Subject: Fused plug-in switch for our busway

We sell a three-phase, four-wire busway with ground, 240 V and 60 Hz, that runs up the columns of machine halls. Our customers need a fused plug-in switch that feeds one machine, up to 30 A, from any outlet. We expect to sell 2,000 a year.

One person fits it from a ladder, load end down, so it may weigh 12 kg at most. With its door shut it may take 450 mm along the duct, 350 mm across it and 250 mm out from its face. An operator on the floor works it with a hookstick with an 8 mm tip. That should take no more than 130 N, and the unit must stand 150 N. It works indoors (IP20), for 10,000 operations, on a supply that can deliver 10 kA into a fault.

The duct is 178 mm across, with side flanges 34 mm deep. It may not be drilled. An outlet has four bus tabs, 6.35 mm thick and 38 mm apart, behind a flat rim, with a ground strip beside them. A fixed strip runs along one side of the duct only. The edge of the duct's opening is 18 mm deep.

The unit takes three UL 248 class H fuses, 14.3 x 50.8 mm, conductors from 14 to 4 AWG, and conduit of trade sizes 1/2 to 1 1/2. Wiring terminals must be 19 mm apart through air.

On safety:
- Ground connects first, and the phases cannot be reversed.
- The unit cannot go on or come off while ON.
- The door stays shut at ON unless someone uses a tool, and an open door prevents switching ON.
- Padlocks with 6 mm shackles can hold the switch OFF and the door shut.
- At OFF, with the door open, an electrician sees a break of at least 15 mm in each phase, and a 12 mm finger reaches nothing live.

We aim at a works cost of 160 dollars, with tooling earned back in three years.

**Design reasoning**

## What the ladder and the hookstick ask

The hookstick sets the main load. I put its eye, 10 mm wide for the 8 mm tip, 93 mm behind the handle's pivot, so 150 N gives 150 × 0.093 = 14 N m. An inner arm with a pin at 70 mm passes that on as 14 / 0.07 = 200 N if the contacts stick.

Mass sets the sheet. Box, end wall and door have about 0.38 m² of steel. At 1.52 mm the unit comes to 10.4 kg. Sheet of 2.28 mm would add 0.38 × 0.76 × 7.85 = 2.3 kg and break the 12 kg limit.

The cost aim allows tooling to be spread over 6,000 units. Dies and moulds therefore go mainly to the current path, the insulation and small pieces used in numbers. Most other sheet parts are laser-cut and bent. Pieces repeat: one rail serves both ends, one clamp all four corners, one clip all six fuse ends.

## Choices weighed

| Question | Option | Result |
|---|---|---|
| Holding the unit | Grip of the stabs alone | Eight leaves at an estimated 22 N and friction of 0.3 give 53 N; the unit weighs 102 N. Rejected |
| | Hooked clamps on the flanges | No drilling, about 1.5 kN each. Chosen |
| Fuse position | Beside the switch | Seven places at 45 mm make 315 mm; mechanism, walls and clearances pass 350 mm. Rejected |
| | Below the switch, in line | The box is 282 mm wide, with some 100 mm for wiring below the lugs. Chosen |
| Moving the blades | Directly by the handle | A slow, one-second pull opens the tips by only 0.4 mm in a half-cycle. Rejected |
| | Over-centre spring | The spring sets the speed. Chosen |

## Getting onto the duct the right way round

Two rails cross the duct and bear on its face. Their ears straddle it with 0.75 mm each side, so the unit is centred before the stabs meet the tabs. A bracket's finger passes beside the duct on its free side; the fixed strip stops it on the other, which keeps the phase order. A second bracket carries a round-nosed guide pin with a rubber bumper.

The ground stab reaches 8 mm farther back than the phase stabs, so it makes first and breaks last.

Each clamp rocks with its tail on the rail. An M6 screw at 2.8 N m pulls 2.8 / (0.2 × 0.006) = 2,330 N. With 33 mm to the tail and 18 mm to the flange, the hook gets 2,330 × 33 / 51 = 1,510 N. The throat is 32 mm for a 34 mm flange, so there is 2 mm to take up. The tail's 820 N bends the clamp at its screw hole to 820 × 33 / 113 = 240 MPa, about the yield of its S235, so it needs S355 or thicker plate.

Until the hooks are in, the fitter's hands must hold the unit, as the stabs' grip cannot. The guide pin's bracket on the upper rail therefore has a 12 mm eye for a lanyard, tied off above before the lift and clear of the handle's sweep. The eye, the bracket's screws and the lanyard must be tested with a dropped unit. Whether one hand can hold the unit while the other tightens the first clamp isn't shown; a trial on a ladder must settle it, or the lanyard must carry the weight.

## Breaking the circuit ahead of the hand

The handle turns 60°. Its arm's pin moves between the prongs of a rocking fork, which swings an actuating plate through 98°. The plate compresses the main spring for the first 67° going ON, and for the first 31° going OFF; then the spring throws it over. The free room between the prongs lets plate and blades run ahead of the handle.

The plate drives the crossbar through a window with 38° of lost motion. On opening it strikes the crossbar 7° past dead centre, and the blades leave the jaws at 19°. The spring has a rate of 7.7 N/mm and rises from 31 N at OFF to 190 N at dead centre. At parting it gives 174 N × 12.3 mm = 2.1 N m. I estimate the drag at 0.8 N m greased and 1.5 N m dry, so grease matters. If the spring breaks, the handle still drives the blades.

Two moulded walls catch the opening crossbar 2° past OFF and spare the blade pins. Five slotted steel plates per pole split the arc and cool it. Their slots are 12 mm wide and the hood's 13 mm, so that the jaws' mouths, 9.4 mm wide, show at OFF; slots of 6 mm would hide a third of them.

## Carrying 30 A

The lead is 8 AWG: 30 / 8.4 = 3.6 A/mm². Stabs, jaws and blade supports are narrowest at a neck of 10.7 × 1.21 = 13 mm², or 2.3 A/mm². Screwed joints clamp metal on metal through brass inserts, so the moulding does not carry the clamping force.

The bronze leaves make their own contact force, without steel backing springs; only the blade supports have a wave washer on the pin. That saves pieces, but force may fade if they run hot. Stabs, jaws and fuse clips therefore need steel backing springs, whose force has to be worked out. At the jaws, steel and bronze together may press no harder than the bronze does now, because more grip also means more drag on the blades.

## Interlocks that share the handle's motion

- **Duct:** the fork raises a hook behind the edge of the duct's opening at ON. Its barb then stands 20 mm behind the duct's face, past the 18 mm edge.
- **Door at ON:** a horn on the inner arm stands in front of the door's catch. A screwdriver turns the catch clear.
- **Door open at OFF:** a sprung plate slides out and traps the flats of the handle's pivot. The closing door pushes it back.

A sliding latch holds the door at all times. Padlock holes of 8 mm lock handle and latch. The latch's hole is 7 mm in front of the door: if the latch is pushed aside, a 6 mm shackle stops the door after 7 − 2 = 5 mm, and the door's 13 mm flanges still lap the box by over 5 mm. A hole at 13 mm would let the door out by 11 mm, off the box's rim. A lock 20 mm thick, hanging 18 mm below the latch, leans out by about 7° to clear the door; the hole allows 28°. The hinge is cranked, so the open door hangs plumb.

## Materials and processes

| Pieces | Material | Process and what it asks |
|---|---|---|
| Box | DC01, 1.52 mm | Punched, bent, welded, powder coated; knockouts clear of bends |
| Door, load end wall, end plate | DC01 | Laser, bent where needed, powder coated |
| Handle | S355, 3.04 mm | Laser, bent at 5.8 mm inside radius, powder coated |
| Hookstick lever, frame, lockout parts, door catch | S355, 2.28 mm | Laser, bent, zinc |
| Rails, clamps, latch, fork, inner arm, duct hook | S235 | Laser, bent where needed, zinc |
| Pins, studs and rivets of the mechanism | C10C | Cold headed; soft shanks where they are upset |
| Guide pin, release stud | 11SMnPb30 | Turned |
| Handle pivot | S235 | Turned, flats milled |
| Arc plates | DC01 | Blanked, zinc |
| Blades | Copper ETP | Blanked, silver plated |
| Stabs, jaws, supports, clips | Phosphor bronze | Blanked (the ground stab laser-cut), formed, silver plated; generous radii |
| Bases, hood, insulator, crossbar | BMC | Compression moulded; draft |
| Line shield | Clear PC V0 | Cut, bent hot |
| Lugs | Aluminium 6061-T6 | Sawn from extrusion, drilled, tapped, tinned |

Fuses, hinge, screws, washers, inserts, clinch nuts, E-clips and one steel spacer are bought in standard sizes. Springs are coiled from wire.

## Order of assembly

1. Weld and coat box, end wall and door; press in nuts and studs.
2. Screw the stabs into their insulator and fit it to the rear wall, with the ground stab and lug.
3. Build switch, fuse clips, lugs and mechanism on a steel pan. Put the leads on the stabs, which the pan will cover, then screw the pan in and connect their other ends.
4. Fit arc hood, shield and fuses.
5. Build handle, latch and sprung plate on the end plate; screw it on.
6. Add rails, brackets and clamps, then the door and its bond.

## Check against the brief

| Target | Verdict |
|---|---|
| 450 × 350 × 250 mm | Met: 408 × 310 × 224 mm, with all hooks slid out |
| 12 kg | Met: 10.4 kg |
| 130 N to operate | To be tested; estimate 90 to 115 N when greased |
| Hookstick from the floor | Not shown: at OFF the eye lies 178 mm behind the door's face and 50 mm above its top edge, so a straight stick from the front must come in within 16° of level. The reach must be worked out for the customers' mounting heights; the eye may have to come forward |
| Stand 150 N | To be tested; the highest stress worked out for this load is about 205 MPa, in the handle's strap of S355 |
| 30 A | Missed in part: stabs, jaws and fuse clips still need backing springs to keep their force when hot. Sections as above; temperature rise to be tested |
| 10 kA, 10,000 operations | To be tested |
| IP20, 12 mm finger | To be tested; the blade slots in the shield are 7 mm wide |
| Duct fit, ground first, phase order | Met: 0.75 mm guidance, a ground stab that reaches 8 mm farther, one-sided finger |
| Interlocks | Met by layout; working play to be tested |
| Padlocks | Met, with 8 mm holes for 6 mm shackles; if its latch is pushed aside, the padlocked door moves out by about 5 mm and still laps the box |
| Visible 15 mm break | Gap met: about 21 mm. Sight met by layout: the open blades stand in plain view, and the jaws' 9.4 mm mouths show through the arc plates' 12 mm slots, behind the clear shield, which keeps its own at 7 mm. How well plates with such wide slots put out the arc, and how soon soot dims the shield, must be tested |
| Terminals 19 mm apart | Met: 45 − 18 = 27 mm |
| Fuses, conductors, conduit | Met: class H clips, 8 mm lug bores, knockouts from 1/2 to 1 1/2 |
| 160 dollars, tooling in three years | Not costed; repeated pieces and laser-cut blanks serve it, but pieces, labour and tooling must be added up before tools are ordered |

Four weak spots stay open. Stabs and jaws stay live at OFF and depend on their covers, which must keep the test finger out. Dry contacts leave the spring little margin: their drag must be measured after 10,000 operations, and the spring or the grip changed if it nears 2.1 N m. The crossbar's landing needs an endurance test. And the box has no gasket, so it is for indoor use only.

The model that follows does not yet have the backing springs or the stronger clamps. They concern safety, so the unit should not be released until they are drawn and tested, nor before the lanyard eye, the padlocked door and the arc plates' slots have been tested.

design.py (build123d, millimetres) builds the pieces and their assembly, and ends with product, the parts list, where each made piece names the folder of its shop programs. Its other words: bodies: what moves as one, the first standing still; joins: how the copies of a body hold; joints: a tree, each at 0 in the pose drawn; after: joints that move first; holds_by: the pair that keeps a setting, or hand, or load; lifted: off the floor for this move; stops: copies that meet at the end of a range; loops: pins that close a linkage; followers: pushed along until they touch; springs: their two ends; order: each copy with the way it comes from, and how far; show: about six seconds of the product at work; stands: false if it is held, hung or bolted down; mounted: what a wall, door or bench holds; comes_out: pulls right out; along: threaded on before the wire is fixed; pushed: stays until it is moved on; part_of: the larger machine; limbs: a latch, tab or flap that bends as part of its piece; yearly: how many are made in a year; spec: the ratings, loads, sizes and flows of such a product; tools: tool points with their payload; harnesses: wires and cables with their ends, holds and runs, cut to length. Part 1 of 3:

FILE: design.py
"""Fusible busway plug-in unit, 30 A, 240 V, three-phase, four-wire with ground."""
from math import asin, atan2, cos, degrees, hypot, radians, sin, tan

from build123d import *


def swing(radius, angle):
    """(y, z) of a point that has swung forward from upright about the blades' axis."""
    return -radius * sin(radians(angle)), radius * cos(radians(angle))


def polar(radius, angle):
    return radius * cos(radians(angle)), radius * sin(radians(angle))


X, Z, AFT = [1, 0, 0], [0, 0, 1], [0, 1, 0]
NX, NZ, FORE = [-1, 0, 0], [0, 0, -1], [0, -1, 0]

# Stock and fits
LEAF, STRIP, SHEET, BRACKET, PLATE, HEAVY, STOUT = 0.76, 1.21, 1.52, 1.9, 2.28, 3.04, 3.42  # 22, 18, 16, 14, 13, 11 and 10 gauge
THICK = 4.76  # 3/16 plate
PLATE_RADIUS, HEAVY_RADIUS = 3.5, 5.8  # inside bend radii in S355
PLAY = 0.2
CLEAR_4, CLEAR_5 = 4.5, 5.5
WAVE = 0.5  # a small wave washer, as fitted
PILOT = 3.3  # for 4.2 tapping screws
CLINCH = {4: (5.4, 7.9, 2), 5: (6.4, 8.7, 2)}  # self-clinching nuts: shank, body, height
INSERT, INSERT_FLANGE = {4: (6.4, 9), 5: (7.5, 10)}, 1.2  # press-in inserts: hole, flange
CONICAL = {4: (4.3, 9, 1), 5: (5.3, 11, 1.2)}  # DIN 6796 washers: bore, outside, thickness
DRAFT, TALL_DRAFT = 1, 0.6

# Box and end plate
WIDTH, DEPTH, HEIGHT = 282, 180, 316
BOTTOM = 34
TOP = BOTTOM + HEIGHT
ROOF = TOP + PLATE
RIM_Y = 2
WALL_X, WALL_Y = WIDTH / 2 - SHEET, DEPTH - SHEET  # inner faces
TOP_FLANGE, END_FLANGE = 26, 16
ROOF_SCREWS = [(side * 126, y) for side in (-1, 1) for y in (37, 146)]
KNOCKOUT_Z, SLUG_STEP, RING_SLIT, RING_ARC = 52, 1.2, 1.6, 70  # a ring's four bridges have 1.2 times the metal that holds its slug
KNOCKOUTS = [(134, 35, 50), (66, 28.2, 44)]  # y, slug, ring: conduit sizes 1 and 1 1/2, 3/4 and 1 1/4
SMALL_KNOCKOUT = (66, 22.2)  # right wall, conduit size 1/2
HOOK_SLOT, GROUND_SLOT = (8, 24), (8, 18.6)  # in the rear wall; the second keeps the ground stab from turning
SIDE_SCREWS = [(19, BOTTOM + 225), (19, BOTTOM + 283)]

# Door
DOOR_HALF, DOOR_FLANGE = WIDTH / 2 + 1 + SHEET, 13
DOOR_LOW, DOOR_HIGH = BOTTOM - 9.5, ROOF + 1.5 + SHEET
# A cranked hinge lets the open door hang plumb; pushed on, it meets the duct at 210 degrees, before its heel meets the hinge
KNUCKLE, HINGE_LEAF, HINGE_LENGTH = 8, 1.5, 240
HINGE_Y, HINGE_Z = 18, DOOR_LOW + SHEET + HINGE_LEAF - KNUCKLE / 2
HINGE_SCREWS = [(x, HINGE_Y + 27) for x in (-96, 0, 96)]
HEEL = (DOOR_LOW + 2 * SHEET - HINGE_Z, HINGE_Y - 2 * SHEET)  # the centre of the door's lower bend, from the hinge
DOOR_SWING = 180 + degrees(atan2(*HEEL) + asin((BOTTOM - HINGE_LEAF - 2 * SHEET - HINGE_Z) / hypot(*HEEL)))
SLOT_X, SLOT_Z = (-13, 17), TOP - 8.5
NAMEPLATE, NAMEPLATE_T, NAMEPLATE_PITCH = (82, 57), 0.61, (72, 47)
NAMEPLATE_AT = (-70, BOTTOM + 34)
STRAP_AT, STRAP_PITCH = (-92, BOTTOM + 127), 113
FLOOR_BOND, DOOR_BOND = (48, 26), (-56, BOTTOM + 34)  # the door's earth studs; one lies under the nameplate
RELEASE_X, RELEASE_Z = 33, BOTTOM + 282
CATCH_RIVETS = [(-23, 15.5), (61, 15.5), (61, -19)]  # from the release stud
CATCH_SWING, CATCH_STOP, CATCH_REACH = 10, 9, 48
CATCH_SPRING = (39, -10.5)  # the spring's upper end
LATCH_PLAY, CATCH_PLAY = 1.2, 0.8  # at ON the catch holds the door closer than the latch does, so the latch always springs back

# Rails and clamps. The duct is its maker's own, 178 across, with flanges 34 deep; it bears on the rails' rear edges,
# and only the stabs, their insulator and the hooks reach into its width
DUCT_HALF = 89
RAIL_LENGTH, RAIL_HEIGHT, RAIL_FRONT, RAIL_BACK = 266, 28, 157, 196
RAIL_SCREWS = [(x, 165) for x in (-85, -71, 71, 85)]
EAR_X, EAR_REACH = DUCT_HALF + 0.75, 20  # the rails' ears centre the unit before the stabs touch
TOE_X = (RAIL_LENGTH / 2 + PLATE, WIDTH / 2)  # the foot's ends run on rearward, under the clamps' tails
CLAMP_X, CLAMP_Z, CLAMP_SLIDE, CLAMP_WIDTH = 107, 16, 15, 36
CLAMP_LEG, CLAMP_HOOK, CLAMP_TAIL = 15, 32, 33  # from the screw
CLAMP_THROAT, CLAMP_SLOT = 32, 3.8  # the throat leaves 2 of take-up on the flange
SHELF_SCREW, SHELF_SPACER = (-88, 190), 6
PIN_AT, PIN_D, PIN_LENGTH = (54, 166, 38), 9.5, 95
PIN_NOSE, PIN_THREAD = 3, 12
LANYARD_EYE, LANYARD_EYE_D = (75, 36), 12  # in the pin bracket, clear of the handle's sweep

# Rivets and studs of the mechanism
SHANK, UPSET_D, UPSET_H = 5, 7.5, 1
COLLAR_D, COLLAR, SHORT_COLLAR = 11, 4, 1.6
JOURNAL_D, JOURNAL = 6, PLATE + PLAY
GROOVE_D, GROOVE, STUD_TIP = 5, 0.75, 1.5  # for DIN 6799 size 5
RUNNER_D, DRIVE_PIN, ARM_PIN_LENGTH, RIVET_HEAD = 7, 12, 24, 1.5
RELEASE_D, RELEASE_HEAD, RELEASE_FLATS, RELEASE_SLOT = 8, 3, 6.2, (1.6, 1.6)
CATCH_Y = SHEET + 2 * PLAY  # the length of the release stud's neck
RETURN_SPRING = {"wire": 0.7, "outer": 7, "active_coils": 20, "free_length": 25, "fitted_length": 40, "ends": "hooks"}
RETURN_LENGTH = RETURN_SPRING["fitted_length"]
POST_D, POST_LENGTH, POST_GROOVE = 5, 9.5, (4, 6, 7.7)  # the groove: diameter, from, to
HOOK_RISE, HOOK_POST = 5.6, 2.4  # from the middle of a plate to a spring; from its end to the middle of a post

# Handle; its pivot and the latch's slots are greased
PIVOT_X, PIVOT_Y, HANDLE_SWING = -20, 85, 60
HUB_D, HUB_FLATS, HUB_LENGTH = 26, 19, 11
NECK_D, SPIGOT_D, SPIGOT_FLATS, SPACER, PIVOT_THREAD = 18, 15, 11, 1.5, 10
FRICTION_ROOM = 0.75  # for the paint and a wave washer of 0.4 strip, which never goes solid
NECK = PLATE + SPACER + FRICTION_ROOM  # the wave washer takes up the float, and keeps the handle where it is left
LOWER_SPIGOT, UPPER_SPIGOT = PLATE + 2, PLATE + HEAVY - PLAY
STOP_RADIUS, STOP_ANGLE = 32, 25  # a rivet in the end plate stops the handle both ways
ADAPTER_Z, ARM_Z = TOP + NECK, TOP - HUB_LENGTH - PLATE
HANDLE_Z = ADAPTER_Z + PLATE
CRANK_HEIGHT, LEVER_X, LEVER_Y = 23, 9, (32, 57)
LEVER_RIVETS = [(43, 32.5), (43, 41)]  # the lower one clears the bend
EYE, LEVER_TIP = (3, 93), 104
PADLOCK_D, PADLOCK_Y, PADLOCK_Z = 8, 69, ROOF + 22
LOCKOUT_X, LOCKOUT_RIVETS = -81, [(-94, 76), (-104, 76)]
ARM_RADIUS, HORN, HORN_ANGLES = 70, (58, 70), (203, 267)
STROKE = 2 * ARM_RADIUS * sin(radians(HANDLE_SWING / 2))
ARM_PIN = polar(ARM_RADIUS, -HANDLE_SWING / 2)
LATCH_X, LATCH_Y, LATCH_TRAVEL = 5, 24, 5
LATCH_Z = TOP - COLLAR - PLAY / 2 - PLATE
LATCH_GUIDES, LATCH_SPRING, LATCH_SPRING_SLANT = [LATCH_X, LATCH_X - 72], 51, 6
BOLT_TRAVEL, BOLT_RIVET, BOLT_SPRING = 10, 40, (-27, 31)
SPRING_POSTS = [(LATCH_X + LATCH_SPRING + RETURN_LENGTH * cos(radians(LATCH_SPRING_SLANT)) - HOOK_POST, LATCH_Y),
                (PIVOT_X + BOLT_SPRING[0], PIVOT_Y + BOLT_SPRING[1] - RETURN_LENGTH + HOOK_POST)]

# Switch and fuses: rows are heights from the blades' axis
AXIS_Y, AXIS_Z = PIVOT_Y, TOP - 113
PITCH = 45
PLACES = [(i - 1.5) * PITCH for i in range(4)]
POLES, NEUTRAL_X = PLACES[:3], PLACES[3]
AXIS_HEIGHT, FLOOR, SKIRT = 20, 5, 20
BASE_Y = AXIS_Y + AXIS_HEIGHT
PAN_Y, PAN_HALF, PAN_ROWS = BASE_Y + FLOOR + SKIRT, 100, (-125, 57)
TIE_ROW, TIE_PITCH, NEUTRAL_TIE = 42, 9, 86
PAN_SCREWS = [(side * (PAN_HALF + 13), row) for side in (-1, 1) for row in (-105, 45)]
BAR, CONTACT = 18, 14  # widths of the tails and of the contact leaves
BLADE_WIDTH, BLADE_LENGTH, BLADE_SWING = 12, 50, 60  # the blades touch their jaws over the last 12 degrees
BLADE_PIN_D, BLADE_GRIP, BLADE_GROOVE = 4, PLATE + 2 * STRIP + WAVE, (3.2, 0.65)  # for DIN 6799 size 3.2
CROSSBAR_RADIUS, CROSSBAR, CROSSBAR_END = 19, 10, 63
BLADE_STOP, STOP_WALL = BLADE_SWING + 2, 7  # two walls of the base catch the opening crossbar between the blades
LINE_ROW, JAW_ROW, SUPPORT_ROW, CLIP_ROW = 58, 41, -18, -36
FUSE_D, FUSE_LENGTH, FERRULE, FUSE_HEIGHT = 14.3, 50.8, 12.7, 15  # UL 248 class H or R, 250 V, 30 A
LOAD_ROW = CLIP_ROW - FUSE_LENGTH + FERRULE
FUSE_ROW = (CLIP_ROW + LOAD_ROW) / 2
TANG, LUG_HEIGHT, LUG_SCREW, LUG_BORE, LUG_BORE_Z = 3, 20, -20, 8, 8.5  # takes 14 to 2 AWG
LUG_SECTION = [(7, 0), (7, TANG), (LUG_SCREW + 8, TANG), (LUG_SCREW + 8, LUG_HEIGHT), (LUG_SCREW - 8, LUG_HEIGHT), (LUG_SCREW - 8, 0)]
LOAD_DROP = TANG - STRIP
SWITCH_BOSSES = [(x, row) for x in (-PITCH, 0) for row in (-36, 48)]
LOAD_BOSSES = [(x, row) for x in (-PITCH, PITCH) for row in (-70, -98)]
HOOD_ROWS, HOOD_HEIGHT, HOOD_WALL, CELL = (32, 58), 50, 3, 25
HOOD_SCREWS = [(x, 44) for x in (-PITCH, 0)]
ARC_SLOT, ARC_ROW, ARC_WIDTH = 12, 52, 29.4  # the jaws show through the slots
ARC_HEIGHTS = [30 + 4.2 * i for i in range(5)]
CHAMBER_END, CHAMBER_HALF, BARRIER, WALL_GAP = 89, 13, 3.6, 6.5  # walls round the line terminals; no gap takes a finger
SHIELD_T, SHIELD_ROWS, SHIELD_SLOT = 2, (12, CHAMBER_END), 7  # the slots pass the blades, but no finger
SHIELD_Y = BASE_Y - HOOD_HEIGHT - HOOD_WALL

# Over-centre mechanism; its pivots, slots and contacts are greased
FRAME_X, FOOT_SCREWS, STAY_SCREWS = 60, [(15, -22), (15, 20)], [(-11, 76), (-11, 95)]
CAM_SWING, DEAD_CENTRE = 98, 67  # the contacts meet and part 19 degrees past dead centre
LOST_MOTION = CAM_SWING - BLADE_SWING  # on opening, the plate has run 7 degrees past dead centre when it strikes the crossbar
CAM_RADIUS, CAM_START = 42, 183
CAM_PINS = [swing(CAM_RADIUS, CAM_START - turn) for turn in (0, CAM_SWING)]  # at OFF and at ON
CAM_X = FRAME_X - COLLAR - PLAY / 2 - PLATE
FORK_X, FORK_ROW, FORK_ARM = FRAME_X + PLATE + SHORT_COLLAR + PLAY / 2, 38, 54
FORK_ANGLES = [degrees(atan2(-y, FORK_ROW - z)) for y, z in CAM_PINS]
FORK_LEAN = (FORK_ANGLES[1] - FORK_ANGLES[0]) / 2  # each way from upright
FORK_GAP = (STROKE + RUNNER_D + PLAY - (2 * FORK_ARM - PLATE) * sin(radians(FORK_LEAN))) / cos(radians(FORK_LEAN))
ROD_X = CAM_X - SHORT_COLLAR - PLAY / 2 - PLATE
SEAT_ANGLE, SEAT_RADIUS, CRANK_RADIUS, TONGUE = 144, 100, 28, 9
CRANK, SEAT = swing(CRANK_RADIUS, SEAT_ANGLE + DEAD_CENTRE), swing(SEAT_RADIUS, SEAT_ANGLE)
ROD_SPAN = hypot(SEAT[0] - CRANK[0], SEAT[1] - CRANK[1])
ROD_ANGLE = degrees(atan2(CRANK[0] - SEAT[0], SEAT[1] - CRANK[1])) % 360
MAIN_SPRING = {"wire": 2, "outer": 14, "active_coils": 12, "free_length": 58, "fitted_length": 54, "ends": "closed"}  # 31 N; 190 N at dead centre
ROD_LEAN = radians(SEAT_ANGLE - ROD_ANGLE)
ROD_SHOULDER = ROD_SPAN - PLATE / 2 / cos(ROD_LEAN) - MAIN_SPRING["outer"] / 2 * tan(ROD_LEAN) - MAIN_SPRING["fitted_length"]
HOOK_X, HOOK_PIVOT, HOOK_CRANK = FRAME_X + PLATE + COLLAR + PLAY / 2, (75, 92), 17
HOOK_BEARING = degrees(atan2(HOOK_PIVOT[1] - FORK_ROW, HOOK_PIVOT[0]))  # from the fork's pivot
HOOK_RIVET = Vector(0, FORK_ROW) + Vector(polar(HOOK_CRANK, HOOK_BEARING + FORK_LEAN)) - Vector(HOOK_PIVOT)  # from the hook's pivot

# Stabs, for bus tabs 6.35 thick in the duct maker's own outlet
STAB_PITCH, STAB_Z, STAB_WIDTH, STAB_SCREW, STAB_LIP = 38, AXIS_Z - 36, 20, 22, 4
STABS = [(i - 1.5) * STAB_PITCH for i in range(4)]
STAB_Y = WALL_Y - FLOOR
OUTLET, OUTLET_ROW = (156, 56), 10
INSULATOR_SCREWS = [(side * 85, OUTLET_ROW + row) for side in (-1, 1) for row in (-24, 24)]
GROUND_X, GROUND_Z, GROUND_REACH = 68, BOTTOM + 48, 17


def outline(*corners):
    """A closed outline; a corner is (x, y), or (x, y, radius)."""
    with BuildSketch() as sketch:
        Polygon(*[c[:2] for c in corners], align=None)
        for x, y, radius in (c for c in corners if len(c) == 3):
            fillet(sketch.vertices().sort_by_distance((x, y, 0))[0], radius)
    face = sketch.face()
    return face if face.normal_at().Z > 0 else -face


def fold(plane, path, t, length, radius=None):
    """Adds bent sheet: path is its middle line on the plane, radius the inside one (or one for each bend)."""
    radii = radius if isinstance(radius, list) else [radius or t] * (len(path) - 2)
    points, corners = [Vector(p) for p in path], []
    for way in (1, -1):  # out along one face, back along the other
        normals = [(b - a).normalized().cross(Vector(0, 0, 1)) for a, b in zip(points[::way], points[::way][1:])]
        for point, a, b, r in zip(points[::way], normals[:1] + normals, normals + normals[-1:], [0, *radii, 0][::way]):
            x, y, _ = point + (a + b) * t / 2 / (1 + a.dot(b))
            corners.append((x, y, r + t * (a.cross(b).Z > 0)) if r else (x, y))
    extrude(plane * outline(*corners), amount=length, dir=plane.z_dir)


def spring_tab(end, pull, plate, root, radius=None):
    """Adds a narrow tab that leans away from a spring's pull; plate is the way from the spring's end to the plate."""
    knee = 3.3
    plane = Plane(end, x_dir=pull, z_dir=Vector(pull).cross(Vector(plate)))
    fold(plane.offset(-2), [(knee + root, HOOK_RISE), (knee, HOOK_RISE), (1, -7.5)], PLATE, 4, radius)


def mirrored(half):
    return [(-x, y) for x, y in reversed(half)] + half


def holes(points, d):
    with Locations(*points):
        Circle(d / 2, mode=Mode.SUBTRACT)


def slot(start, end, width):
    SlotCenterPoint((Vector(start) + Vector(end)) / 2, end, width, mode=Mode.SUBTRACT)


def arc_slot(radius, start, span, width, mode=Mode.SUBTRACT):
    with BuildLine(mode=Mode.PRIVATE):
        arc = CenterArc((0, 0), radius, start, span)
    SlotArc(arc, width, mode=mode)


def double_d(d, flats):
    with BuildSketch() as sketch:
        Circle(d / 2)
        Rectangle(flats, d + 1, mode=Mode.INTERSECT)
    return sketch.sketch


def crossbar_window(start, end):
    """The room that the crossbar's end sweeps between two angles."""
    half, far = CROSSBAR / 2 + 0.05, 50
    a, b = Vector(swing(half, start - 90)), Vector(swing(half, end + 90))
    with BuildSketch() as sketch:
        Circle(CROSSBAR_RADIUS + 7.5)
        Circle(CROSSBAR_RADIUS - 6.5, mode=Mode.SUBTRACT)
        Polygon(a, a + Vector(swing(far, start)), b + Vector(swing(far, end)), b, align=None, mode=Mode.INTERSECT)
        fillet(sketch.vertices(), 1.2)
    return sketch.sketch


def turned(*profile):
    """A solid of revolution about z from (diameter, z) pairs."""
    with BuildPart() as part:
        with BuildSketch(Plane.XZ):
            Polygon(*[(d / 2, z) for d, z in profile], align=None)
        revolve(axis=Axis.Z)
    return part.part


# ---------------------------------------------------------------- enclosure
def make_box(knockouts=True):
    x, y, z = WALL_X + SHEET / 2, WALL_Y + SHEET / 2, HEIGHT - SHEET / 2
    with BuildPart() as box:
        fold(Plane.XY, mirrored([(x, y), (x, RIM_Y)]), SHEET, HEIGHT - 2 * SHEET)
        for side in (-1, 1):
            fold(Plane.XZ.offset(-RIM_Y), [(side * x, z - 9), (side * x, z), (side * (x - TOP_FLANGE), z)], SHEET, RIM_Y + 4 - DEPTH)
        fold(Plane.YZ.offset(TOP_FLANGE + 2 - x), [(y, z - 9), (y, z), (y - TOP_FLANGE, z)], SHEET, 2 * (x - TOP_FLANGE - 2))
        with BuildSketch(Plane.XY.offset(HEIGHT)):
            with Locations(*ROOF_SCREWS, *RAIL_SCREWS):
                Circle(PILOT / 2)
        extrude(amount=-SHEET, mode=Mode.SUBTRACT)
        with BuildSketch(Plane.XZ.offset(-DEPTH).shift_origin((0, DEPTH, -BOTTOM))):  # rear wall
            with Locations((0, STAB_Z + OUTLET_ROW)):
                Rectangle(OUTLET[0] + 0.6, OUTLET[1] + 0.6)
            with Locations((HOOK_X + PLATE / 2, AXIS_Z + HOOK_PIVOT[1] - 5)):
                Rectangle(*HOOK_SLOT)
            with Locations((GROUND_X + GROUND_REACH + 0.5, GROUND_Z)):
                Rectangle(*GROUND_SLOT)
            with Locations(*[(u, STAB_Z + v) for u, v in INSULATOR_SCREWS], *[(u, AXIS_Z + v) for u, v in PAN_SCREWS],
                           *[(FRAME_X + u, AXIS_Z + v) for u, v in STAY_SCREWS]):
                Circle(CLEAR_4 / 2)
            with Locations((GROUND_X, GROUND_Z)):
                Circle(CLINCH[5][0] / 2)
        extrude(amount=SHEET, mode=Mode.SUBTRACT)
        with BuildSketch(Plane.YZ.offset(-WIDTH / 2)):
            with Locations(*[(u, v - BOTTOM) for u, v in SIDE_SCREWS]):
                Circle(CLEAR_4 / 2)
        extrude(amount=SHEET, mode=Mode.SUBTRACT)
        for side, (at, inner, *outer) in zip((-1, -1, 1), [*KNOCKOUTS, SMALL_KNOCKOUT] if knockouts else []):
            wall = Plane((side * WIDTH / 2, at, KNOCKOUT_Z), x_dir=(0, 0, 1), z_dir=(-side, 0, 0))
            for depth, mode in ((SHEET + SLUG_STEP, Mode.ADD), (SLUG_STEP, Mode.SUBTRACT)):  # the slug is pushed in
                with BuildSketch(wall):
                    Circle(inner / 2)
                extrude(amount=depth, mode=mode)
            for d in outer:  # the ring for the larger conduit is slit
                with BuildSketch(wall):
                    for middle in range(0, 360, 90):
                        arc_slot((d - RING_SLIT) / 2, middle - RING_ARC / 2, RING_ARC, RING_SLIT, Mode.ADD)
                extrude(amount=SHEET, mode=Mode.SUBTRACT)
    return box.part


def make_load_end_wall():
    x, y, z = WALL_X - SHEET / 2, WALL_Y - SHEET / 2, SHEET / 2
    with BuildPart() as wall:
        fold(Plane.XZ.offset(-RIM_Y), mirrored([(x, z), (x, END_FLANGE)]), SHEET, RIM_Y + 2 * SHEET - WALL_Y)
        fold(Plane.YZ.offset(4 - WALL_X), [(y - 9, z), (y, z), (y, END_FLANGE)], SHEET, 2 * (WALL_X - 4))
        with BuildSketch():
            with Locations(*RAIL_SCREWS, *HINGE_SCREWS):
                Circle(CLINCH[4][0] / 2)
            with Locations(FLOOR_BOND):
                Circle(2)
        extrude(amount=SHEET, mode=Mode.SUBTRACT)
    return wall.part


def make_end_plate():
    with BuildPart() as plate:
        with BuildSketch():
            with Locations((0, (RIM_Y + DEPTH) / 2)):
                RectangleRounded(WIDTH, DEPTH - RIM_Y, 2)
            holes(ROOF_SCREWS + RAIL_SCREWS, CLEAR_4)
            holes([(PIVOT_X, PIVOT_Y)], NECK_D + PLAY)
            holes([*[(x, LATCH_Y) for x in LATCH_GUIDES], *SPRING_POSTS, Vector(PIVOT_X, PIVOT_Y) + Vector(polar(STOP_RADIUS, STOP_ANGLE)),
                   (PIVOT_X, PIVOT_Y - BOLT_RIVET), (PIVOT_X, PIVOT_Y + BOLT_RIVET)], SHANK + PLAY)
            holes(LOCKOUT_RIVETS, 4 + PLAY)
        extrude(amount=PLATE)
    return plate.part


def make_door():
    x, y, low, high = DOOR_HALF - SHEET / 2, SHEET / 2, DOOR_LOW + SHEET / 2, DOOR_HIGH - SHEET / 2
    bend, tall, middle = 2 * SHEET, DOOR_HIGH - DOOR_LOW, (DOOR_LOW + DOOR_HIGH) / 2
    with BuildPart() as door:
        fold(Plane.XY.offset(DOOR_LOW + bend), mirrored([(x, y), (x, DOOR_FLANGE)]), SHEET, tall - 2 * bend)
        fold(Plane.YZ.offset(bend - DOOR_HALF), [(DOOR_FLANGE, low), (y, low), (y, high), (DOOR_FLANGE, high)], SHEET, 2 * (DOOR_HALF - bend))
        with BuildSketch(Plane.XZ.offset(-DOOR_FLANGE)):  # the flanges meet at the corners
            with Locations((-x, middle), (x, middle)):
                Rectangle(SHEET, tall - 2 * (SHEET + PLAY))
            with Locations((0, low), (0, high)):
                Rectangle(2 * (DOOR_HALF - SHEET - PLAY), SHEET)
        extrude(amount=DOOR_FLANGE - bend - 0.5)
        with Locations((SLOT_X[0], 0, SLOT_Z)):  # the latch slot runs through the bend
            Box(SLOT_X[1] - SLOT_X[0], bend + 0.5, 20, align=Align.MIN, mode=Mode.SUBTRACT)
        with BuildSketch(Plane.XZ):
            with Locations((RELEASE_X, RELEASE_Z)):
                Circle((RELEASE_D + PLAY) / 2)
                with Locations(*CATCH_RIVETS):
                    Circle(3.2 / 2)
            with Locations(NAMEPLATE_AT), GridLocations(*NAMEPLATE_PITCH, 2, 2):
                Circle(2.7 / 2)
            with Locations(DOOR_BOND):
                Circle(2)
            with Locations(STRAP_AT), GridLocations(0, STRAP_PITCH, 1, 2):
                Circle(CLEAR_4 / 2)
        extrude(amount=-SHEET, mode=Mode.SUBTRACT)
    return door.part


def make_nameplate():
    with BuildPart() as plate:
        with BuildSketch():
            RectangleRounded(*NAMEPLATE, 1.5)
            with GridLocations(*NAMEPLATE_PITCH, 2, 2):
                Circle(2.7 / 2, mode=Mode.SUBTRACT)
        extrude(amount=NAMEPLATE_T)
    return plate.part


def make_card_strap():  # keeps the wiring card inside the door
    knee, end = STRAP_PITCH / 2 - 10, STRAP_PITCH / 2 + 7
    with BuildPart() as strap:
        fold(Plane.XZ.offset(-7), mirrored([(knee, 7), (knee, LEAF / 2), (end, LEAF / 2)]), LEAF, 14)
        with GridLocations(STRAP_PITCH, 0, 2, 1):
            Hole(CLEAR_4 / 2)
    return strap.part


# ---------------------------------------------------------------- rails and clamps
def make_guide_rail():
    """Its ears straddle the duct, and their heads pass through the clamps, which keeps these from turning.
    A clamp screw pulls between the duct on the rail's edge and the clamp's tail on its toe, and so does not twist it."""
    y, z, tip, stem = DEPTH - PLATE / 2, RAIL_HEIGHT - PLATE / 2, RAIL_BACK + EAR_REACH, CLAMP_X - 6.5
    ear = [(EAR_X, RAIL_BACK), (stem, RAIL_BACK), (stem, tip - 9, 1), (CLAMP_X + 5, tip - 9, 2), (CLAMP_X + 5, tip, 2), (EAR_X + 4, tip, 2), (EAR_X, tip - 5, 4)]
    end, relief, (inner, outer) = RAIL_LENGTH / 2, DEPTH - 2.5 * PLATE, TOE_X
    toe = [(end, RAIL_FRONT), (outer, RAIL_FRONT, 2), (outer, RAIL_BACK), (inner, RAIL_BACK), (inner, relief, 1), (end, relief)]
    with BuildPart() as rail:
        fold(Plane.YZ.offset(-RAIL_LENGTH / 2), [(RAIL_FRONT, PLATE / 2), (y, PLATE / 2), (y, z), (RAIL_BACK, z)], PLATE, RAIL_LENGTH)
        with BuildSketch(Plane.XY.offset(RAIL_HEIGHT - PLATE)):
            add(outline(*ear))
            mirror(about=Plane.YZ)
        extrude(amount=PLATE, dir=Z)
        with BuildSketch():
            add(outline(*toe))
            mirror(about=Plane.YZ)
        extrude(amount=PLATE, dir=Z)
        with Locations(*RAIL_SCREWS):
            Hole(CLEAR_4 / 2)
        with Locations(SHELF_SCREW):
            Hole(CLINCH[4][0] / 2)
        with BuildSketch(Plane.XZ.offset(-DEPTH)):
            with Locations((0, CLAMP_Z)), GridLocations(2 * CLAMP_X + CLAMP_SLIDE, 0, 2, 1):
                SlotCenterToCenter(CLAMP_SLIDE, 6 + PLAY)
        extrude(amount=PLATE, mode=Mode.SUBTRACT)
    return rail.part


def make_clamp():
    """Its tail rocks on the rail's toe, so the screw draws the hook onto the flange: 1.5 kN at 2.8 N m."""
    leg, hook = THICK / 2 - CLAMP_LEG, CLAMP_THROAT + THICK / 2
    with BuildPart() as clamp:
        fold(Plane.XY.offset(-CLAMP_WIDTH / 2), [(CLAMP_TAIL, THICK / 2), (leg, THICK / 2), (leg, hook), (-CLAMP_HOOK, hook)], THICK, CLAMP_WIDTH)
        with Locations((-CLAMP_LEG, 0, 0)), Locations(*[(0, 0, side * (RAIL_HEIGHT - PLATE / 2 - CLAMP_Z)) for side in (-1, 1)]):
            Box(2 * THICK + 1, EAR_REACH + 1, CLAMP_SLOT, align=(Align.MIN, Align.MIN, Align.CENTER), mode=Mode.SUBTRACT)
        with Locations(Plane.XZ):
            Hole(3)  # M6
    return clamp.part


def make_guide_bracket():
    """Its finger passes the duct on one side only, which keeps the phase order."""
    front, riser, finger, top = 158, -52, -100, 49.5
    back = RAIL_BACK - 1  # the shelf ends before the duct
    mid, radius, bend = BRACKET / 2, 1.5 * BRACKET, 2 * BRACKET
    shelf = RAIL_HEIGHT + SHELF_SPACER - PLATE + mid
    with BuildPart() as bracket:
        fold(Plane.XZ.offset(-front), [(-95, mid), (riser, mid), (riser, shelf), (riser - 20, shelf)], BRACKET, -16, radius)
        fold(Plane.XZ.offset(-front - 7), [(riser - 20, shelf), (finger, shelf), (finger, top - mid - bend)], BRACKET, front + 7 - back, radius)
        fold(Plane.XZ.offset(-front - 7), [(finger, top - 8), (finger, top - mid), (finger + 10, top - mid)], BRACKET, -14, radius)
        with BuildSketch(Plane.XY.offset(shelf - mid)):
            add(outline((riser - bend, front), (riser - bend, back, 3), (finger + 8, back), (finger + 8, front, 3)))
        extrude(amount=BRACKET)
        with BuildSketch(Plane.YZ.offset(finger - mid)):
            add(outline((front + 23, shelf + bend), (front + 23, top), (283, top, 2), (283, shelf + bend, 2)))
        extrude(amount=BRACKET)
        with Locations(*RAIL_SCREWS[:2], SHELF_SCREW):
            Hole(CLEAR_4 / 2)
        with Locations(*[(x, y, shelf) for x, y in RAIL_SCREWS[:2]]):  # lets the screws and their driver through
            Hole(8.5 / 2, BRACKET)
    return bracket.part


def make_pin_bracket():
    x, y, top = PIN_AT[0] + STOUT / 2, 149 + STOUT / 2, 48
    bend, foot = 1.5 * STOUT, PLATE + STOUT / 2
    with BuildPart() as bracket:
        fold(Plane.XY.offset(RAIL_HEIGHT + 1), [(x + 10, y), (x, y), (x, RAIL_BACK - 1)], STOUT, top - RAIL_HEIGHT - 1)
        with BuildSketch(Plane.XZ.offset(-y - STOUT / 2)):
            add(outline((x + bend, foot + bend), (80, foot + bend), (87, 22, 5), (87, top, 8), (x + bend, top)))
            holes([LANYARD_EYE], LANYARD_EYE_D)
        extrude(amount=STOUT)
        fold(Plane.YZ.offset(x + bend), [(y, foot + 9), (y, foot), (y + 9, foot)], STOUT, 80 - x - bend)
        with BuildSketch(Plane.XY.offset(PLATE)):
            add(outline((x + bend, y + 7), (92, y + 7, 3), (92, 173, 3), (x + bend, 173, 3)))
            holes(RAIL_SCREWS[2:], CLEAR_4)
        extrude(amount=STOUT)
        with Locations(Plane.YZ.offset(x)), Locations(PIN_AT[1:]):
            Hole(6.2 / 2, STOUT)
    return bracket.part


def make_guide_pin():
    with BuildPart() as pin:
        add(turned((0, -PIN_THREAD), (4.6, -PIN_THREAD), (6, 0.7 - PIN_THREAD), (6, -2), (4.6, -2), (4.6, 0), (PIN_D, 0), (PIN_D, PIN_LENGTH), (0, PIN_LENGTH)))
        fillet(pin.edges().sort_by(Axis.Z)[-1], PIN_NOSE)
    return pin.part


# ---------------------------------------------------------------- handle and interlocks
def make_handle():
    top, step, left, right = CRANK_HEIGHT - HEAVY / 2, 24.5, 39, 78
    bend = HEAVY_RADIUS + HEAVY / 2
    with BuildPart() as handle:
        with BuildSketch():
            add(outline((-22, step - bend, 14), (-22, -46, 10), (78, -22, 3), (91, -7, 2), (right, 8, 3), (right, step - bend)))
            add(double_d(SPIGOT_D + PLAY, SPIGOT_FLATS + PLAY), mode=Mode.SUBTRACT)
        extrude(amount=HEAVY)
        fold(Plane.YZ.offset(left), [(step - 12, HEAVY / 2), (step, HEAVY / 2), (step, top), (step + 12, top)], HEAVY, right - left, HEAVY_RADIUS)
        with BuildSketch(Plane.XY.offset(CRANK_HEIGHT - HEAVY)):
            add(outline((30, LEVER_Y[0]), (right, LEVER_Y[0]), (right, 38, 3), (60, LEVER_Y[1], 6), (30, LEVER_Y[1])))
        extrude(amount=HEAVY)
        fold(Plane.XZ.offset(-LEVER_Y[1]), [(30, top), (LEVER_X + HEAVY / 2, top), (LEVER_X + HEAVY / 2, 47)], HEAVY, LEVER_Y[1] - LEVER_Y[0], HEAVY_RADIUS)
        with Locations(Plane.YZ.offset(LEVER_X)), Locations(*LEVER_RIVETS):
            Hole(4.1 / 2, HEAVY)
    return handle.part


def make_hookstick_lever():
    """A tab of its rear flange is welded under its top, which stiffens the corner."""
    x, y, z, bend = LEVER_X - PLATE / 2, LEVER_Y[1] - PLATE / 2, 49.7, PLATE_RADIUS + PLATE / 2
    with BuildPart() as lever:
        fold(Plane.XY.offset(12), [(x, LEVER_Y[0]), (x, y), (-14, y)], PLATE, z - bend - 12, PLATE_RADIUS)
        fold(Plane.XZ.offset(-LEVER_Y[0]), [(x, z - 9), (x, z), (-12, z)], PLATE, LEVER_Y[0] - y + bend + 0.5, PLATE_RADIUS)
        with Locations((-9, y, z - bend)):
            Box(9, PLATE, PLATE_RADIUS - PLAY, align=(Align.MIN, Align.CENTER, Align.MIN))
        with BuildSketch(Plane.XY.offset(z - PLATE / 2)):
            add(outline((-12, 40), (x - bend, 40), (x - bend, 70), (13, 82, 6), (13, LEVER_TIP, 8), (-7, LEVER_TIP, 8), (-12, 76, 20)))
            holes([EYE], 10)
        extrude(amount=PLATE)
        with Locations(Plane.YZ.offset(x)), Locations(*LEVER_RIVETS):
            Hole(4.1 / 2, PLATE)
    return lever.part


def make_lockout_adapter():
    x = -52
    with BuildPart() as adapter:
        with BuildSketch():
            add(outline((x + 8, -6), (-12, 16, 6), (26, 20), (26, -24), (-14, -42, 6), (x + 8, -42)))
            arc_slot(STOP_RADIUS, STOP_ANGLE, -HANDLE_SWING, 2 * COLLAR_D, Mode.ADD)
            arc_slot(STOP_RADIUS, STOP_ANGLE, -HANDLE_SWING, COLLAR_D + PLAY)
            add(double_d(SPIGOT_D + PLAY, SPIGOT_FLATS + PLAY), mode=Mode.SUBTRACT)
        extrude(amount=PLATE)
        fold(Plane.XZ.offset(6), [(x + 8, PLATE / 2), (x, PLATE / 2), (x, 29)], PLATE, 36, PLATE_RADIUS)
        fillet(adapter.edges().filter_by(Axis.X).group_by(Axis.Z)[-1], 4)
        with Locations(Plane.YZ), Locations((PADLOCK_Y - PIVOT_Y, PADLOCK_Z - ADAPTER_Z)):
            Hole(PADLOCK_D / 2)
    return adapter.part


def make_lockout_bracket():
    x = LOCKOUT_X - PLATE / 2
    with BuildPart() as bracket:
        fold(Plane.XZ.offset(9 - PADLOCK_Y), [(x - 28, PLATE / 2), (x, PLATE / 2), (x, 32)], PLATE, -28, PLATE_RADIUS)
        fillet(bracket.edges().filter_by(Axis.X).group_by(Axis.Z)[-1], 6)
        with Locations(Plane.YZ.offset(x)), Locations((PADLOCK_Y, PADLOCK_Z - ROOF)):
            Hole(PADLOCK_D / 2, PLATE)
        with Locations(*LOCKOUT_RIVETS):
            Hole((4 + PLAY) / 2)
    return bracket.part


def make_spacer():
    with BuildPart() as spacer:
        with BuildSketch():
            Circle(15)
            holes([(0, 0)], NECK_D + 0.3)
        extrude(amount=SPACER)
    return spacer.part


def make_handle_pivot():
    with BuildPart() as pivot:
        extrude(double_d(HUB_D, HUB_FLATS), amount=-HUB_LENGTH)
        extrude(double_d(SPIGOT_D, SPIGOT_FLATS), amount=-HUB_LENGTH - LOWER_SPIGOT)
        extrude(double_d(SPIGOT_D, SPIGOT_FLATS), amount=NECK + UPPER_SPIGOT)
        with BuildSketch():
            Circle(NECK_D / 2)
        extrude(amount=NECK)
        with Locations((0, 0, NECK + UPPER_SPIGOT)):
            Hole(3, PIVOT_THREAD)  # M6
            Hole(2.5, PIVOT_THREAD + 3)
    return pivot.part


def make_inner_arm():
    """Welded to the pivot. Its pin drives the fork; from 6 degrees off OFF its horn stands in front of the door catch."""
    horn, (spoke, tip) = sum(HORN) / 2, HORN_ANGLES
    with BuildPart() as arm:
        with BuildSketch():
            Circle(16)
            SlotCenterPoint(Vector(ARM_PIN) / 2, ARM_PIN, 20)
            SlotCenterPoint(polar(horn / 2, spoke), polar(horn, spoke), 16)
            arc_slot(horn, spoke, tip - spoke, HORN[1] - HORN[0], Mode.ADD)
            add(double_d(SPIGOT_D + PLAY, SPIGOT_FLATS + PLAY), mode=Mode.SUBTRACT)
            holes([ARM_PIN], SHANK + PLAY)
        extrude(amount=PLATE)
    return arm.part


def make_interlock_plate():
    """With the door open it slides out, and its slot traps the pivot's flats, wherever the horn has let the door go."""
    nose, (x, y) = SHEET - PIVOT_Y, BOLT_SPRING
    with BuildPart() as plate:
        with BuildSketch():
            add(outline((-11, nose, 3), (3, nose, 3), (10, -55, 5), (10, -33, 10), (22, -19, 10), (22, 27, 10), (10, 41, 10), (10, 60, 4), (-10, 60, 4),
                        (-10, 41, 10), (-21, 28, 2), (-21, y - 8), (x - 6, y - 8, 2), (x - 6, 11, 3), (-22, 11, 2), (-22, -19, 10), (-11, -33, 10)))
            holes([(0, 0)], HUB_D + 4)
            with Locations((0, BOLT_TRAVEL)):
                add(double_d(HUB_D + 1, HUB_FLATS + 2), mode=Mode.SUBTRACT)
            for at in (-BOLT_RIVET, BOLT_RIVET):
                slot((0, at - 1), (0, at + BOLT_TRAVEL), RUNNER_D + PLAY)
        extrude(amount=PLATE)
        spring_tab((x, y, PLATE / 2 - HOOK_RISE), FORE, Z, 9, PLATE_RADIUS)
    return plate.part


def make_latch():
    """The closing door pushes it aside; its barb then springs over the edge of the door's slot."""
    shank, barb, end = SLOT_X[1] - LATCH_X - 0.5, -LATCH_Y - LATCH_PLAY, LATCH_SPRING - 1.5
    tail = LATCH_GUIDES[1] - LATCH_X - 8
    with BuildPart() as latch:
        with BuildSketch():
            add(outline((-6, -52, 4), (7, -52, 4), (shank + 4, barb - 3, 2), (shank + 4, barb), (shank, barb), (shank, -8, 3),
                        (end, -8, 3), (end, 8, 3), (tail, 8, 3), (tail, -8, 3), (-6, -8, 5)))
            holes([(2.5, -LATCH_Y - 7)], PADLOCK_D)  # so near the door that a shackle stops it after 5
            for x in LATCH_GUIDES:
                slot((x - LATCH_X, 0), (x - LATCH_X + LATCH_TRAVEL, 0), JOURNAL_D + PLAY)
        extrude(amount=PLATE)
        spring_tab((LATCH_SPRING, 0, PLATE / 2 - HOOK_RISE), X, Z, -9)
    return latch.part


def make_door_catch():
    x, z = CATCH_SPRING
    hook, barb = PLATE / 2 - CATCH_REACH, PIVOT_Y - HORN[0] - CATCH_Y + CATCH_PLAY
    tail = (CATCH_STOP - (x + 6) * sin(radians(CATCH_SWING))) / cos(radians(CATCH_SWING))
    with BuildPart() as catch:
        with BuildSketch(Plane.XZ):
            add(outline((-12, CATCH_STOP), (0, 8), (x + 6, tail), (x + 6, -8), (x - 6, -8, 3), (10, -36, 10), (-12, -36, 10), (-30, -15, 5), (-36, -15), (-36, CATCH_STOP)))
            add(double_d(RELEASE_D + PLAY, RELEASE_FLATS + PLAY), mode=Mode.SUBTRACT)
        extrude(amount=-PLATE)
        fold(Plane.XY.offset(-15), [(-36, PLATE / 2), (hook, PLATE / 2), (hook, 15)], PLATE, 15 + CATCH_STOP, PLATE_RADIUS)
        with BuildSketch(Plane.YZ.offset(-CATCH_REACH)):
            add(outline((15, -15), (24, -15, 6), (41, 11, 2), (barb + 3, 25, 1), (barb, 25, 1), (barb, CATCH_STOP, 2), (15, CATCH_STOP)))
        extrude(amount=PLATE)
        spring_tab((x, PLATE / 2 + HOOK_RISE, z), NZ, FORE, -9, PLATE_RADIUS)
    return catch.part


def make_catch_plate():
    """Stops the catch both ways and anchors its spring."""
    x, z = CATCH_SPRING[0], CATCH_SPRING[1] - RETURN_LENGTH
    with BuildPart() as plate:
        with BuildSketch(Plane.XZ):
            add(outline((-30, CATCH_STOP, 2), (-30, 22, 2), (68, 22, 3), (68, -32, 6), (x + 6, z + 8), (x - 6, z + 8), (x - 6, z + 16, 3), (54, -24, 3), (54, CATCH_STOP, 2)))
            holes(CATCH_RIVETS, 3.2)
        extrude(amount=-PLATE)
        spring_tab((x, PLATE / 2 + HOOK_RISE, z), Z, FORE, 9)
    return plate.part


def clip_end(z, d=JOURNAL_D):
    """Profile from the root of a journal at z, past its E-clip groove, to the axis."""
    groove, end = z + JOURNAL, z + JOURNAL + GROOVE + STUD_TIP
    return [(d, z), (d, groove), (GROOVE_D, groove), (GROOVE_D, groove + GROOVE),
            (JOURNAL_D, groove + GROOVE), (JOURNAL_D, end - 0.3), (JOURNAL_D - 0.6, end), (0, end)]


def make_release_stud():
    with BuildPart() as stud:
        add(turned((0, -RELEASE_HEAD), (COLLAR_D - 1, -RELEASE_HEAD), (COLLAR_D, 0.5 - RELEASE_HEAD), (COLLAR_D, 0),
                   (RELEASE_D, 0), *clip_end(CATCH_Y, RELEASE_D)))
        with Locations((0, 0, CATCH_Y + 5)), GridLocations(RELEASE_FLATS + 4, 0, 2, 1):
            Box(4, 10, 10, mode=Mode.SUBTRACT)
        with Locations((0, 0, -RELEASE_HEAD)):
            Box(RELEASE_SLOT[0], 2 * COLLAR_D, 2 * RELEASE_SLOT[1], mode=Mode.SUBTRACT)
    return stud.part


def rivet_end(upset):
    """Profile of a shank through PLATE below z = 0: upset, or still straight with the same volume."""
    if upset:
        return [(0, -PLATE - UPSET_H), (UPSET_D, -PLATE - UPSET_H), (UPSET_D, -PLATE), (SHANK, -PLATE), (SHANK, 0)]
    end = -PLATE - UPSET_H * (UPSET_D / SHANK) ** 2
    return [(0, end), (SHANK, end), (SHANK, 0)]


def pivot_stud_profile(upset=True, collar=COLLAR):
    return [*rivet_end(upset), (COLLAR_D, 0), (COLLAR_D, collar), *clip_end(collar)]


def guide_rivet_profile(upset=True):
    return [*rivet_end(upset), (RUNNER_D, 0), (RUNNER_D, JOURNAL), (COLLAR_D, JOURNAL), (COLLAR_D, JOURNAL + RIVET_HEAD), (0, JOURNAL + RIVET_HEAD)]


def drive_pin_profile(upset=True, length=DRIVE_PIN):
    return [*rivet_end(upset), (RUNNER_D, 0), (RUNNER_D, length - 0.6), (RUNNER_D - 1.2, length), (0, length)]


def blade_pin_profile(grooved=True):
    (d, width), end = BLADE_GROOVE, BLADE_GRIP + BLADE_GROOVE[1] + STUD_TIP
    groove = [(BLADE_PIN_D, BLADE_GRIP), (d, BLADE_GRIP), (d, BLADE_GRIP + width), (BLADE_PIN_D, BLADE_GRIP + width)] if grooved else []
    return [(0, -RIVET_HEAD), (2 * BLADE_PIN_D, -RIVET_HEAD), (2 * BLADE_PIN_D, 0), (BLADE_PIN_D, 0), *groove, (BLADE_PIN_D, end), (0, end)]


def make_blade_pin():
    return turned(*blade_pin_profile())


def spring_post_profile(upset=True, grooved=True):
    d, start, end = POST_GROOVE
    groove = [(POST_D, start), (d, start), (d, end), (POST_D, end)] if grooved else []
    return [*rivet_end(upset), (RUNNER_D, 0), (RUNNER_D, 2.5), (POST_D, 2.5), *groove, (POST_D, POST_LENGTH), (0, POST_LENGTH)]


def make_spring_post(upset=True):
    return turned(*spring_post_profile(upset))


def make_pivot_stud(upset=True):
    return turned(*pivot_stud_profile(upset))


def make_short_stud(upset=True):
    return turned(*pivot_stud_profile(upset, SHORT_COLLAR))


def make_guide_rivet(upset=True):
    return turned(*guide_rivet_profile(upset))


def make_drive_pin(upset=True):
    return turned(*drive_pin_profile(upset))


def make_arm_pin(upset=True):
    return turned(*drive_pin_profile(upset, ARM_PIN_LENGTH))


def ring(bore, outside, height):
    return turned((bore, 0), (outside, 0), (outside, height), (bore, height))


def make_spring(spring):
    return ring(spring["outer"] - 2 * spring["wire"], spring["outer"], spring["fitted_length"])


# ---------------------------------------------------------------- mechanism
def make_frame():
    foot, seat = PAN_Y - AXIS_Y, Plane((0, 0, 0), x_dir=(1, 0, 0), z_dir=(0, *swing(1, SEAT_ANGLE + 90)))
    rear, neck = WALL_Y - AXIS_Y, PAN_ROWS[1] + 1
    edge, root = foot - PLATE - PLATE_RADIUS, Vector(swing(SEAT_RADIUS - 8, SEAT_ANGLE))
    across = Vector(swing(11, SEAT_ANGLE + 90))
    with BuildPart() as frame:
        with BuildSketch(Plane.YZ):
            add(outline((-56, 16, 14), (0, 70, 20), (48, 70, 4), (62, 102, 8), (rear - 7, 102), (rear - 7, 69), (rear - 12, 69, 3), (68, neck, 6), (edge, neck, 2),
                        (edge, -35), (10, -55, 14), tuple(root + across)[:2], tuple(root - across)[:2], (-56, -40, 10)))
            holes([(0, 0), (0, FORK_ROW), HOOK_PIVOT], SHANK + PLAY)
            arc_slot(CAM_RADIUS, 90 + CAM_START, -CAM_SWING, RUNNER_D + PLAY)
            add(crossbar_window(-2, BLADE_STOP + 4), mode=Mode.SUBTRACT)
        extrude(amount=PLATE)
        fold(Plane.XY.offset(-35), [(PLATE / 2, edge - 3), (PLATE / 2, foot - PLATE / 2), (22, foot - PLATE / 2)], PLATE, 67, PLATE_RADIUS)
        with Locations(Plane.XZ.offset(-foot)), Locations(*FOOT_SCREWS):
            Hole(CLEAR_4 / 2, PLATE)
        # The stay takes the fork's thrust to the rear wall
        fold(Plane.XY.offset(69), [(PLATE / 2, rear - 7), (PLATE / 2, rear - PLATE / 2), (-19, rear - PLATE / 2)], PLATE, 33, PLATE_RADIUS)
        with Locations(Plane.XZ.offset(-rear)), Locations(*STAY_SCREWS):
            Hole(CLINCH[4][0] / 2, PLATE)
        fold(seat.offset(-11), [(PLATE / 2, SEAT_RADIUS - 8), (PLATE / 2, SEAT_RADIUS), (-19, SEAT_RADIUS)], PLATE, 22, PLATE_RADIUS)
        with Locations(seat), Locations((ROD_X + PLATE / 2 - FRAME_X, SEAT_RADIUS)):  # the rod slides through the spring's seat
            Box(PLATE + 0.6, 2 * PLATE, TONGUE + 1.6, mode=Mode.SUBTRACT)
    return frame.part


def make_fork():
    """A rocker, drawn upright. The arm's pin is free between its prongs for 50 degrees of the plate, so the spring throws the blades ahead of the hand."""
    half, bend, down = FORK_GAP / 2 + 8, FORK_ARM - 1.5 * PLATE, 180 - FORK_ANGLES[0] - FORK_LEAN
    far, near = [hypot(y, FORK_ROW - z) for y, z in CAM_PINS]
    tip, root = PIVOT_X + ARM_PIN[0] - 2.5 - FORK_X, PIVOT_X + ARM_RADIUS + RUNNER_D / 2 + 1 - FORK_X
    with BuildPart() as fork:
        with BuildSketch(Plane.YZ):
            Circle(12)
            add(outline((-12, 0), (12, 0), (half, bend - 12, 10), (half, bend), (-half, bend), (-half, bend - 12, 10)))
            for end in (swing(far, down), polar(HOOK_CRANK, HOOK_BEARING)):
                SlotCenterPoint(Vector(end) / 2, end, 20)
            slot(swing(near - 0.5, down), swing(far + 0.5, down), RUNNER_D + PLAY)
            holes([(0, 0)], JOURNAL_D + PLAY)
            holes([polar(HOOK_CRANK, HOOK_BEARING)], SHANK + PLAY)
        extrude(amount=PLATE)
        fold(Plane.XZ.offset(-half), [(PLATE / 2, bend - 5), (PLATE / 2, FORK_ARM), (tip, FORK_ARM)], PLATE, 2 * half)
        with BuildSketch(Plane.XY.offset(FORK_ARM)):
            with Locations((root, 0)):
                RectangleRounded(30, FORK_GAP, 2, align=(Align.MAX, Align.CENTER))
        extrude(amount=PLATE, both=True, mode=Mode.SUBTRACT)
    return fork.part


def make_actuating_plate():
    with BuildPart() as plate:
        with BuildSketch(Plane.YZ):
            Circle(34)
            for end in (CAM_PINS[0], CRANK):
                SlotCenterPoint(Vector(end) / 2, end, 14)
            holes([CAM_PINS[0], CRANK], SHANK + PLAY)
            holes([(0, 0)], JOURNAL_D + PLAY)
            add(crossbar_window(BLADE_SWING - 0.2, BLADE_SWING + LOST_MOTION + 0.2), mode=Mode.SUBTRACT)
        extrude(amount=PLATE)
    return plate.part


def make_spring_rod():
    half, end = MAIN_SPRING["outer"] / 2, ROD_SPAN + 7
    with BuildPart() as rod:
        with BuildSketch(Plane.YZ):
            add(outline((-half, -half, 6), (half, -half, 6), (half, ROD_SHOULDER), (TONGUE / 2, ROD_SHOULDER), (TONGUE / 2, end, 3),
                        (-TONGUE / 2, end, 3), (-TONGUE / 2, ROD_SHOULDER), (-half, ROD_SHOULDER)))
            holes([(0, 0)], JOURNAL_D + PLAY)
        extrude(amount=PLATE)
    return rod.part


def make_duct_hook():
    """At ON its barb rises behind the edge of the duct's opening."""
    (y, z, _), along = HOOK_RIVET, HOOK_RIVET.normalized()
    with BuildPart() as hook:
        with BuildSketch(Plane.YZ):
            add(outline((y - 11, z - 1, 6), (-50, 0, 14), (4, 9.5, 6), (14, -3, 4), (58, -3, 1.5), (58, 5, 1), (64, 5, 2), (72, -7, 3), (72, -15, 3),
                        (-39, -15, 10), (y + 4, z - 12, 6)))
            slot(HOOK_RIVET - along * 3, HOOK_RIVET + along * 0.5, RUNNER_D + PLAY)
            holes([(0, 0)], JOURNAL_D + PLAY)
        extrude(amount=PLATE)
    return hook.part


# ---------------------------------------------------------------- current path
# Bases and contacts lie with z toward the door and y toward the line end.
def make_pan():
    """Its end flange shuts the stabs off from the wiring space."""
    x, foot, end = PAN_HALF - SHEET / 2, PAN_Y - WALL_Y + SHEET / 2, PAN_ROWS[0] - 1.5 * SHEET
    with BuildPart() as pan:
        fold(Plane.XZ.offset(-PAN_ROWS[1]), mirrored([(x, -SHEET / 2), (x, foot), (x + 22, foot)]), SHEET, PAN_ROWS[1] - PAN_ROWS[0])
        fold(Plane.YZ.offset(2 * SHEET - PAN_HALF), [(end + 9, -SHEET / 2), (end, -SHEET / 2), (end, foot + 1)], SHEET, 2 * (PAN_HALF - 2 * SHEET))
        with Locations(*SWITCH_BOSSES, *LOAD_BOSSES):
            Hole(CLEAR_4 / 2)
        with Locations((NEUTRAL_TIE, TIE_ROW)), GridLocations(TIE_PITCH, 0, 2, 1):
            Hole(CLEAR_4 / 2)
        with Locations(*PAN_SCREWS):
            Hole(CLINCH[4][0] / 2)
        with Locations(*[(FRAME_X + u, row) for u, row in FOOT_SCREWS]):
            Hole(PILOT / 2)
    return pan.part


def rib(points, size, z, height, draft=DRAFT, mode=Mode.ADD):
    """Adds drafted blocks that stand on (or hang from) the level z."""
    for point in points:
        with BuildSketch(Plane.XY.offset(z)) as root:
            with Locations(point):
                Rectangle(*size) if isinstance(size, tuple) else Circle(size / 2)
        extrude(root.sketch, amount=height, taper=draft, mode=mode)


def make_base(poles, rows, skirt, barrier, bosses):
    """A floor with rails that keep the contacts from turning, walls between the poles, and ribs and bosses below."""
    middle, length = sum(rows) / 2, rows[1] - rows[0]
    between = [(x + PITCH / 2, middle) for x in poles[:-1]]
    with BuildPart() as base:
        rib([(sum(poles) / len(poles), middle)], (len(poles) * PITCH + 4, length), -FLOOR, FLOOR)
        rib([(x + side * (BAR / 2 + 1.6), middle) for x in poles for side in (-1, 1)], (2.6, length - 2), 0, 3)
        rib(between, (4, length - 2), 0, barrier)
        rib([*between, (poles[0] - PITCH / 2 + 1, middle), (poles[-1] + PITCH / 2 - 1, middle)], (4, length - 2), -FLOOR, -skirt)
        rib(bosses, 11, -FLOOR, -skirt)
        rib(bosses, PILOT + 0.2, -FLOOR - skirt, 13, TALL_DRAFT, Mode.SUBTRACT)
    return base.part
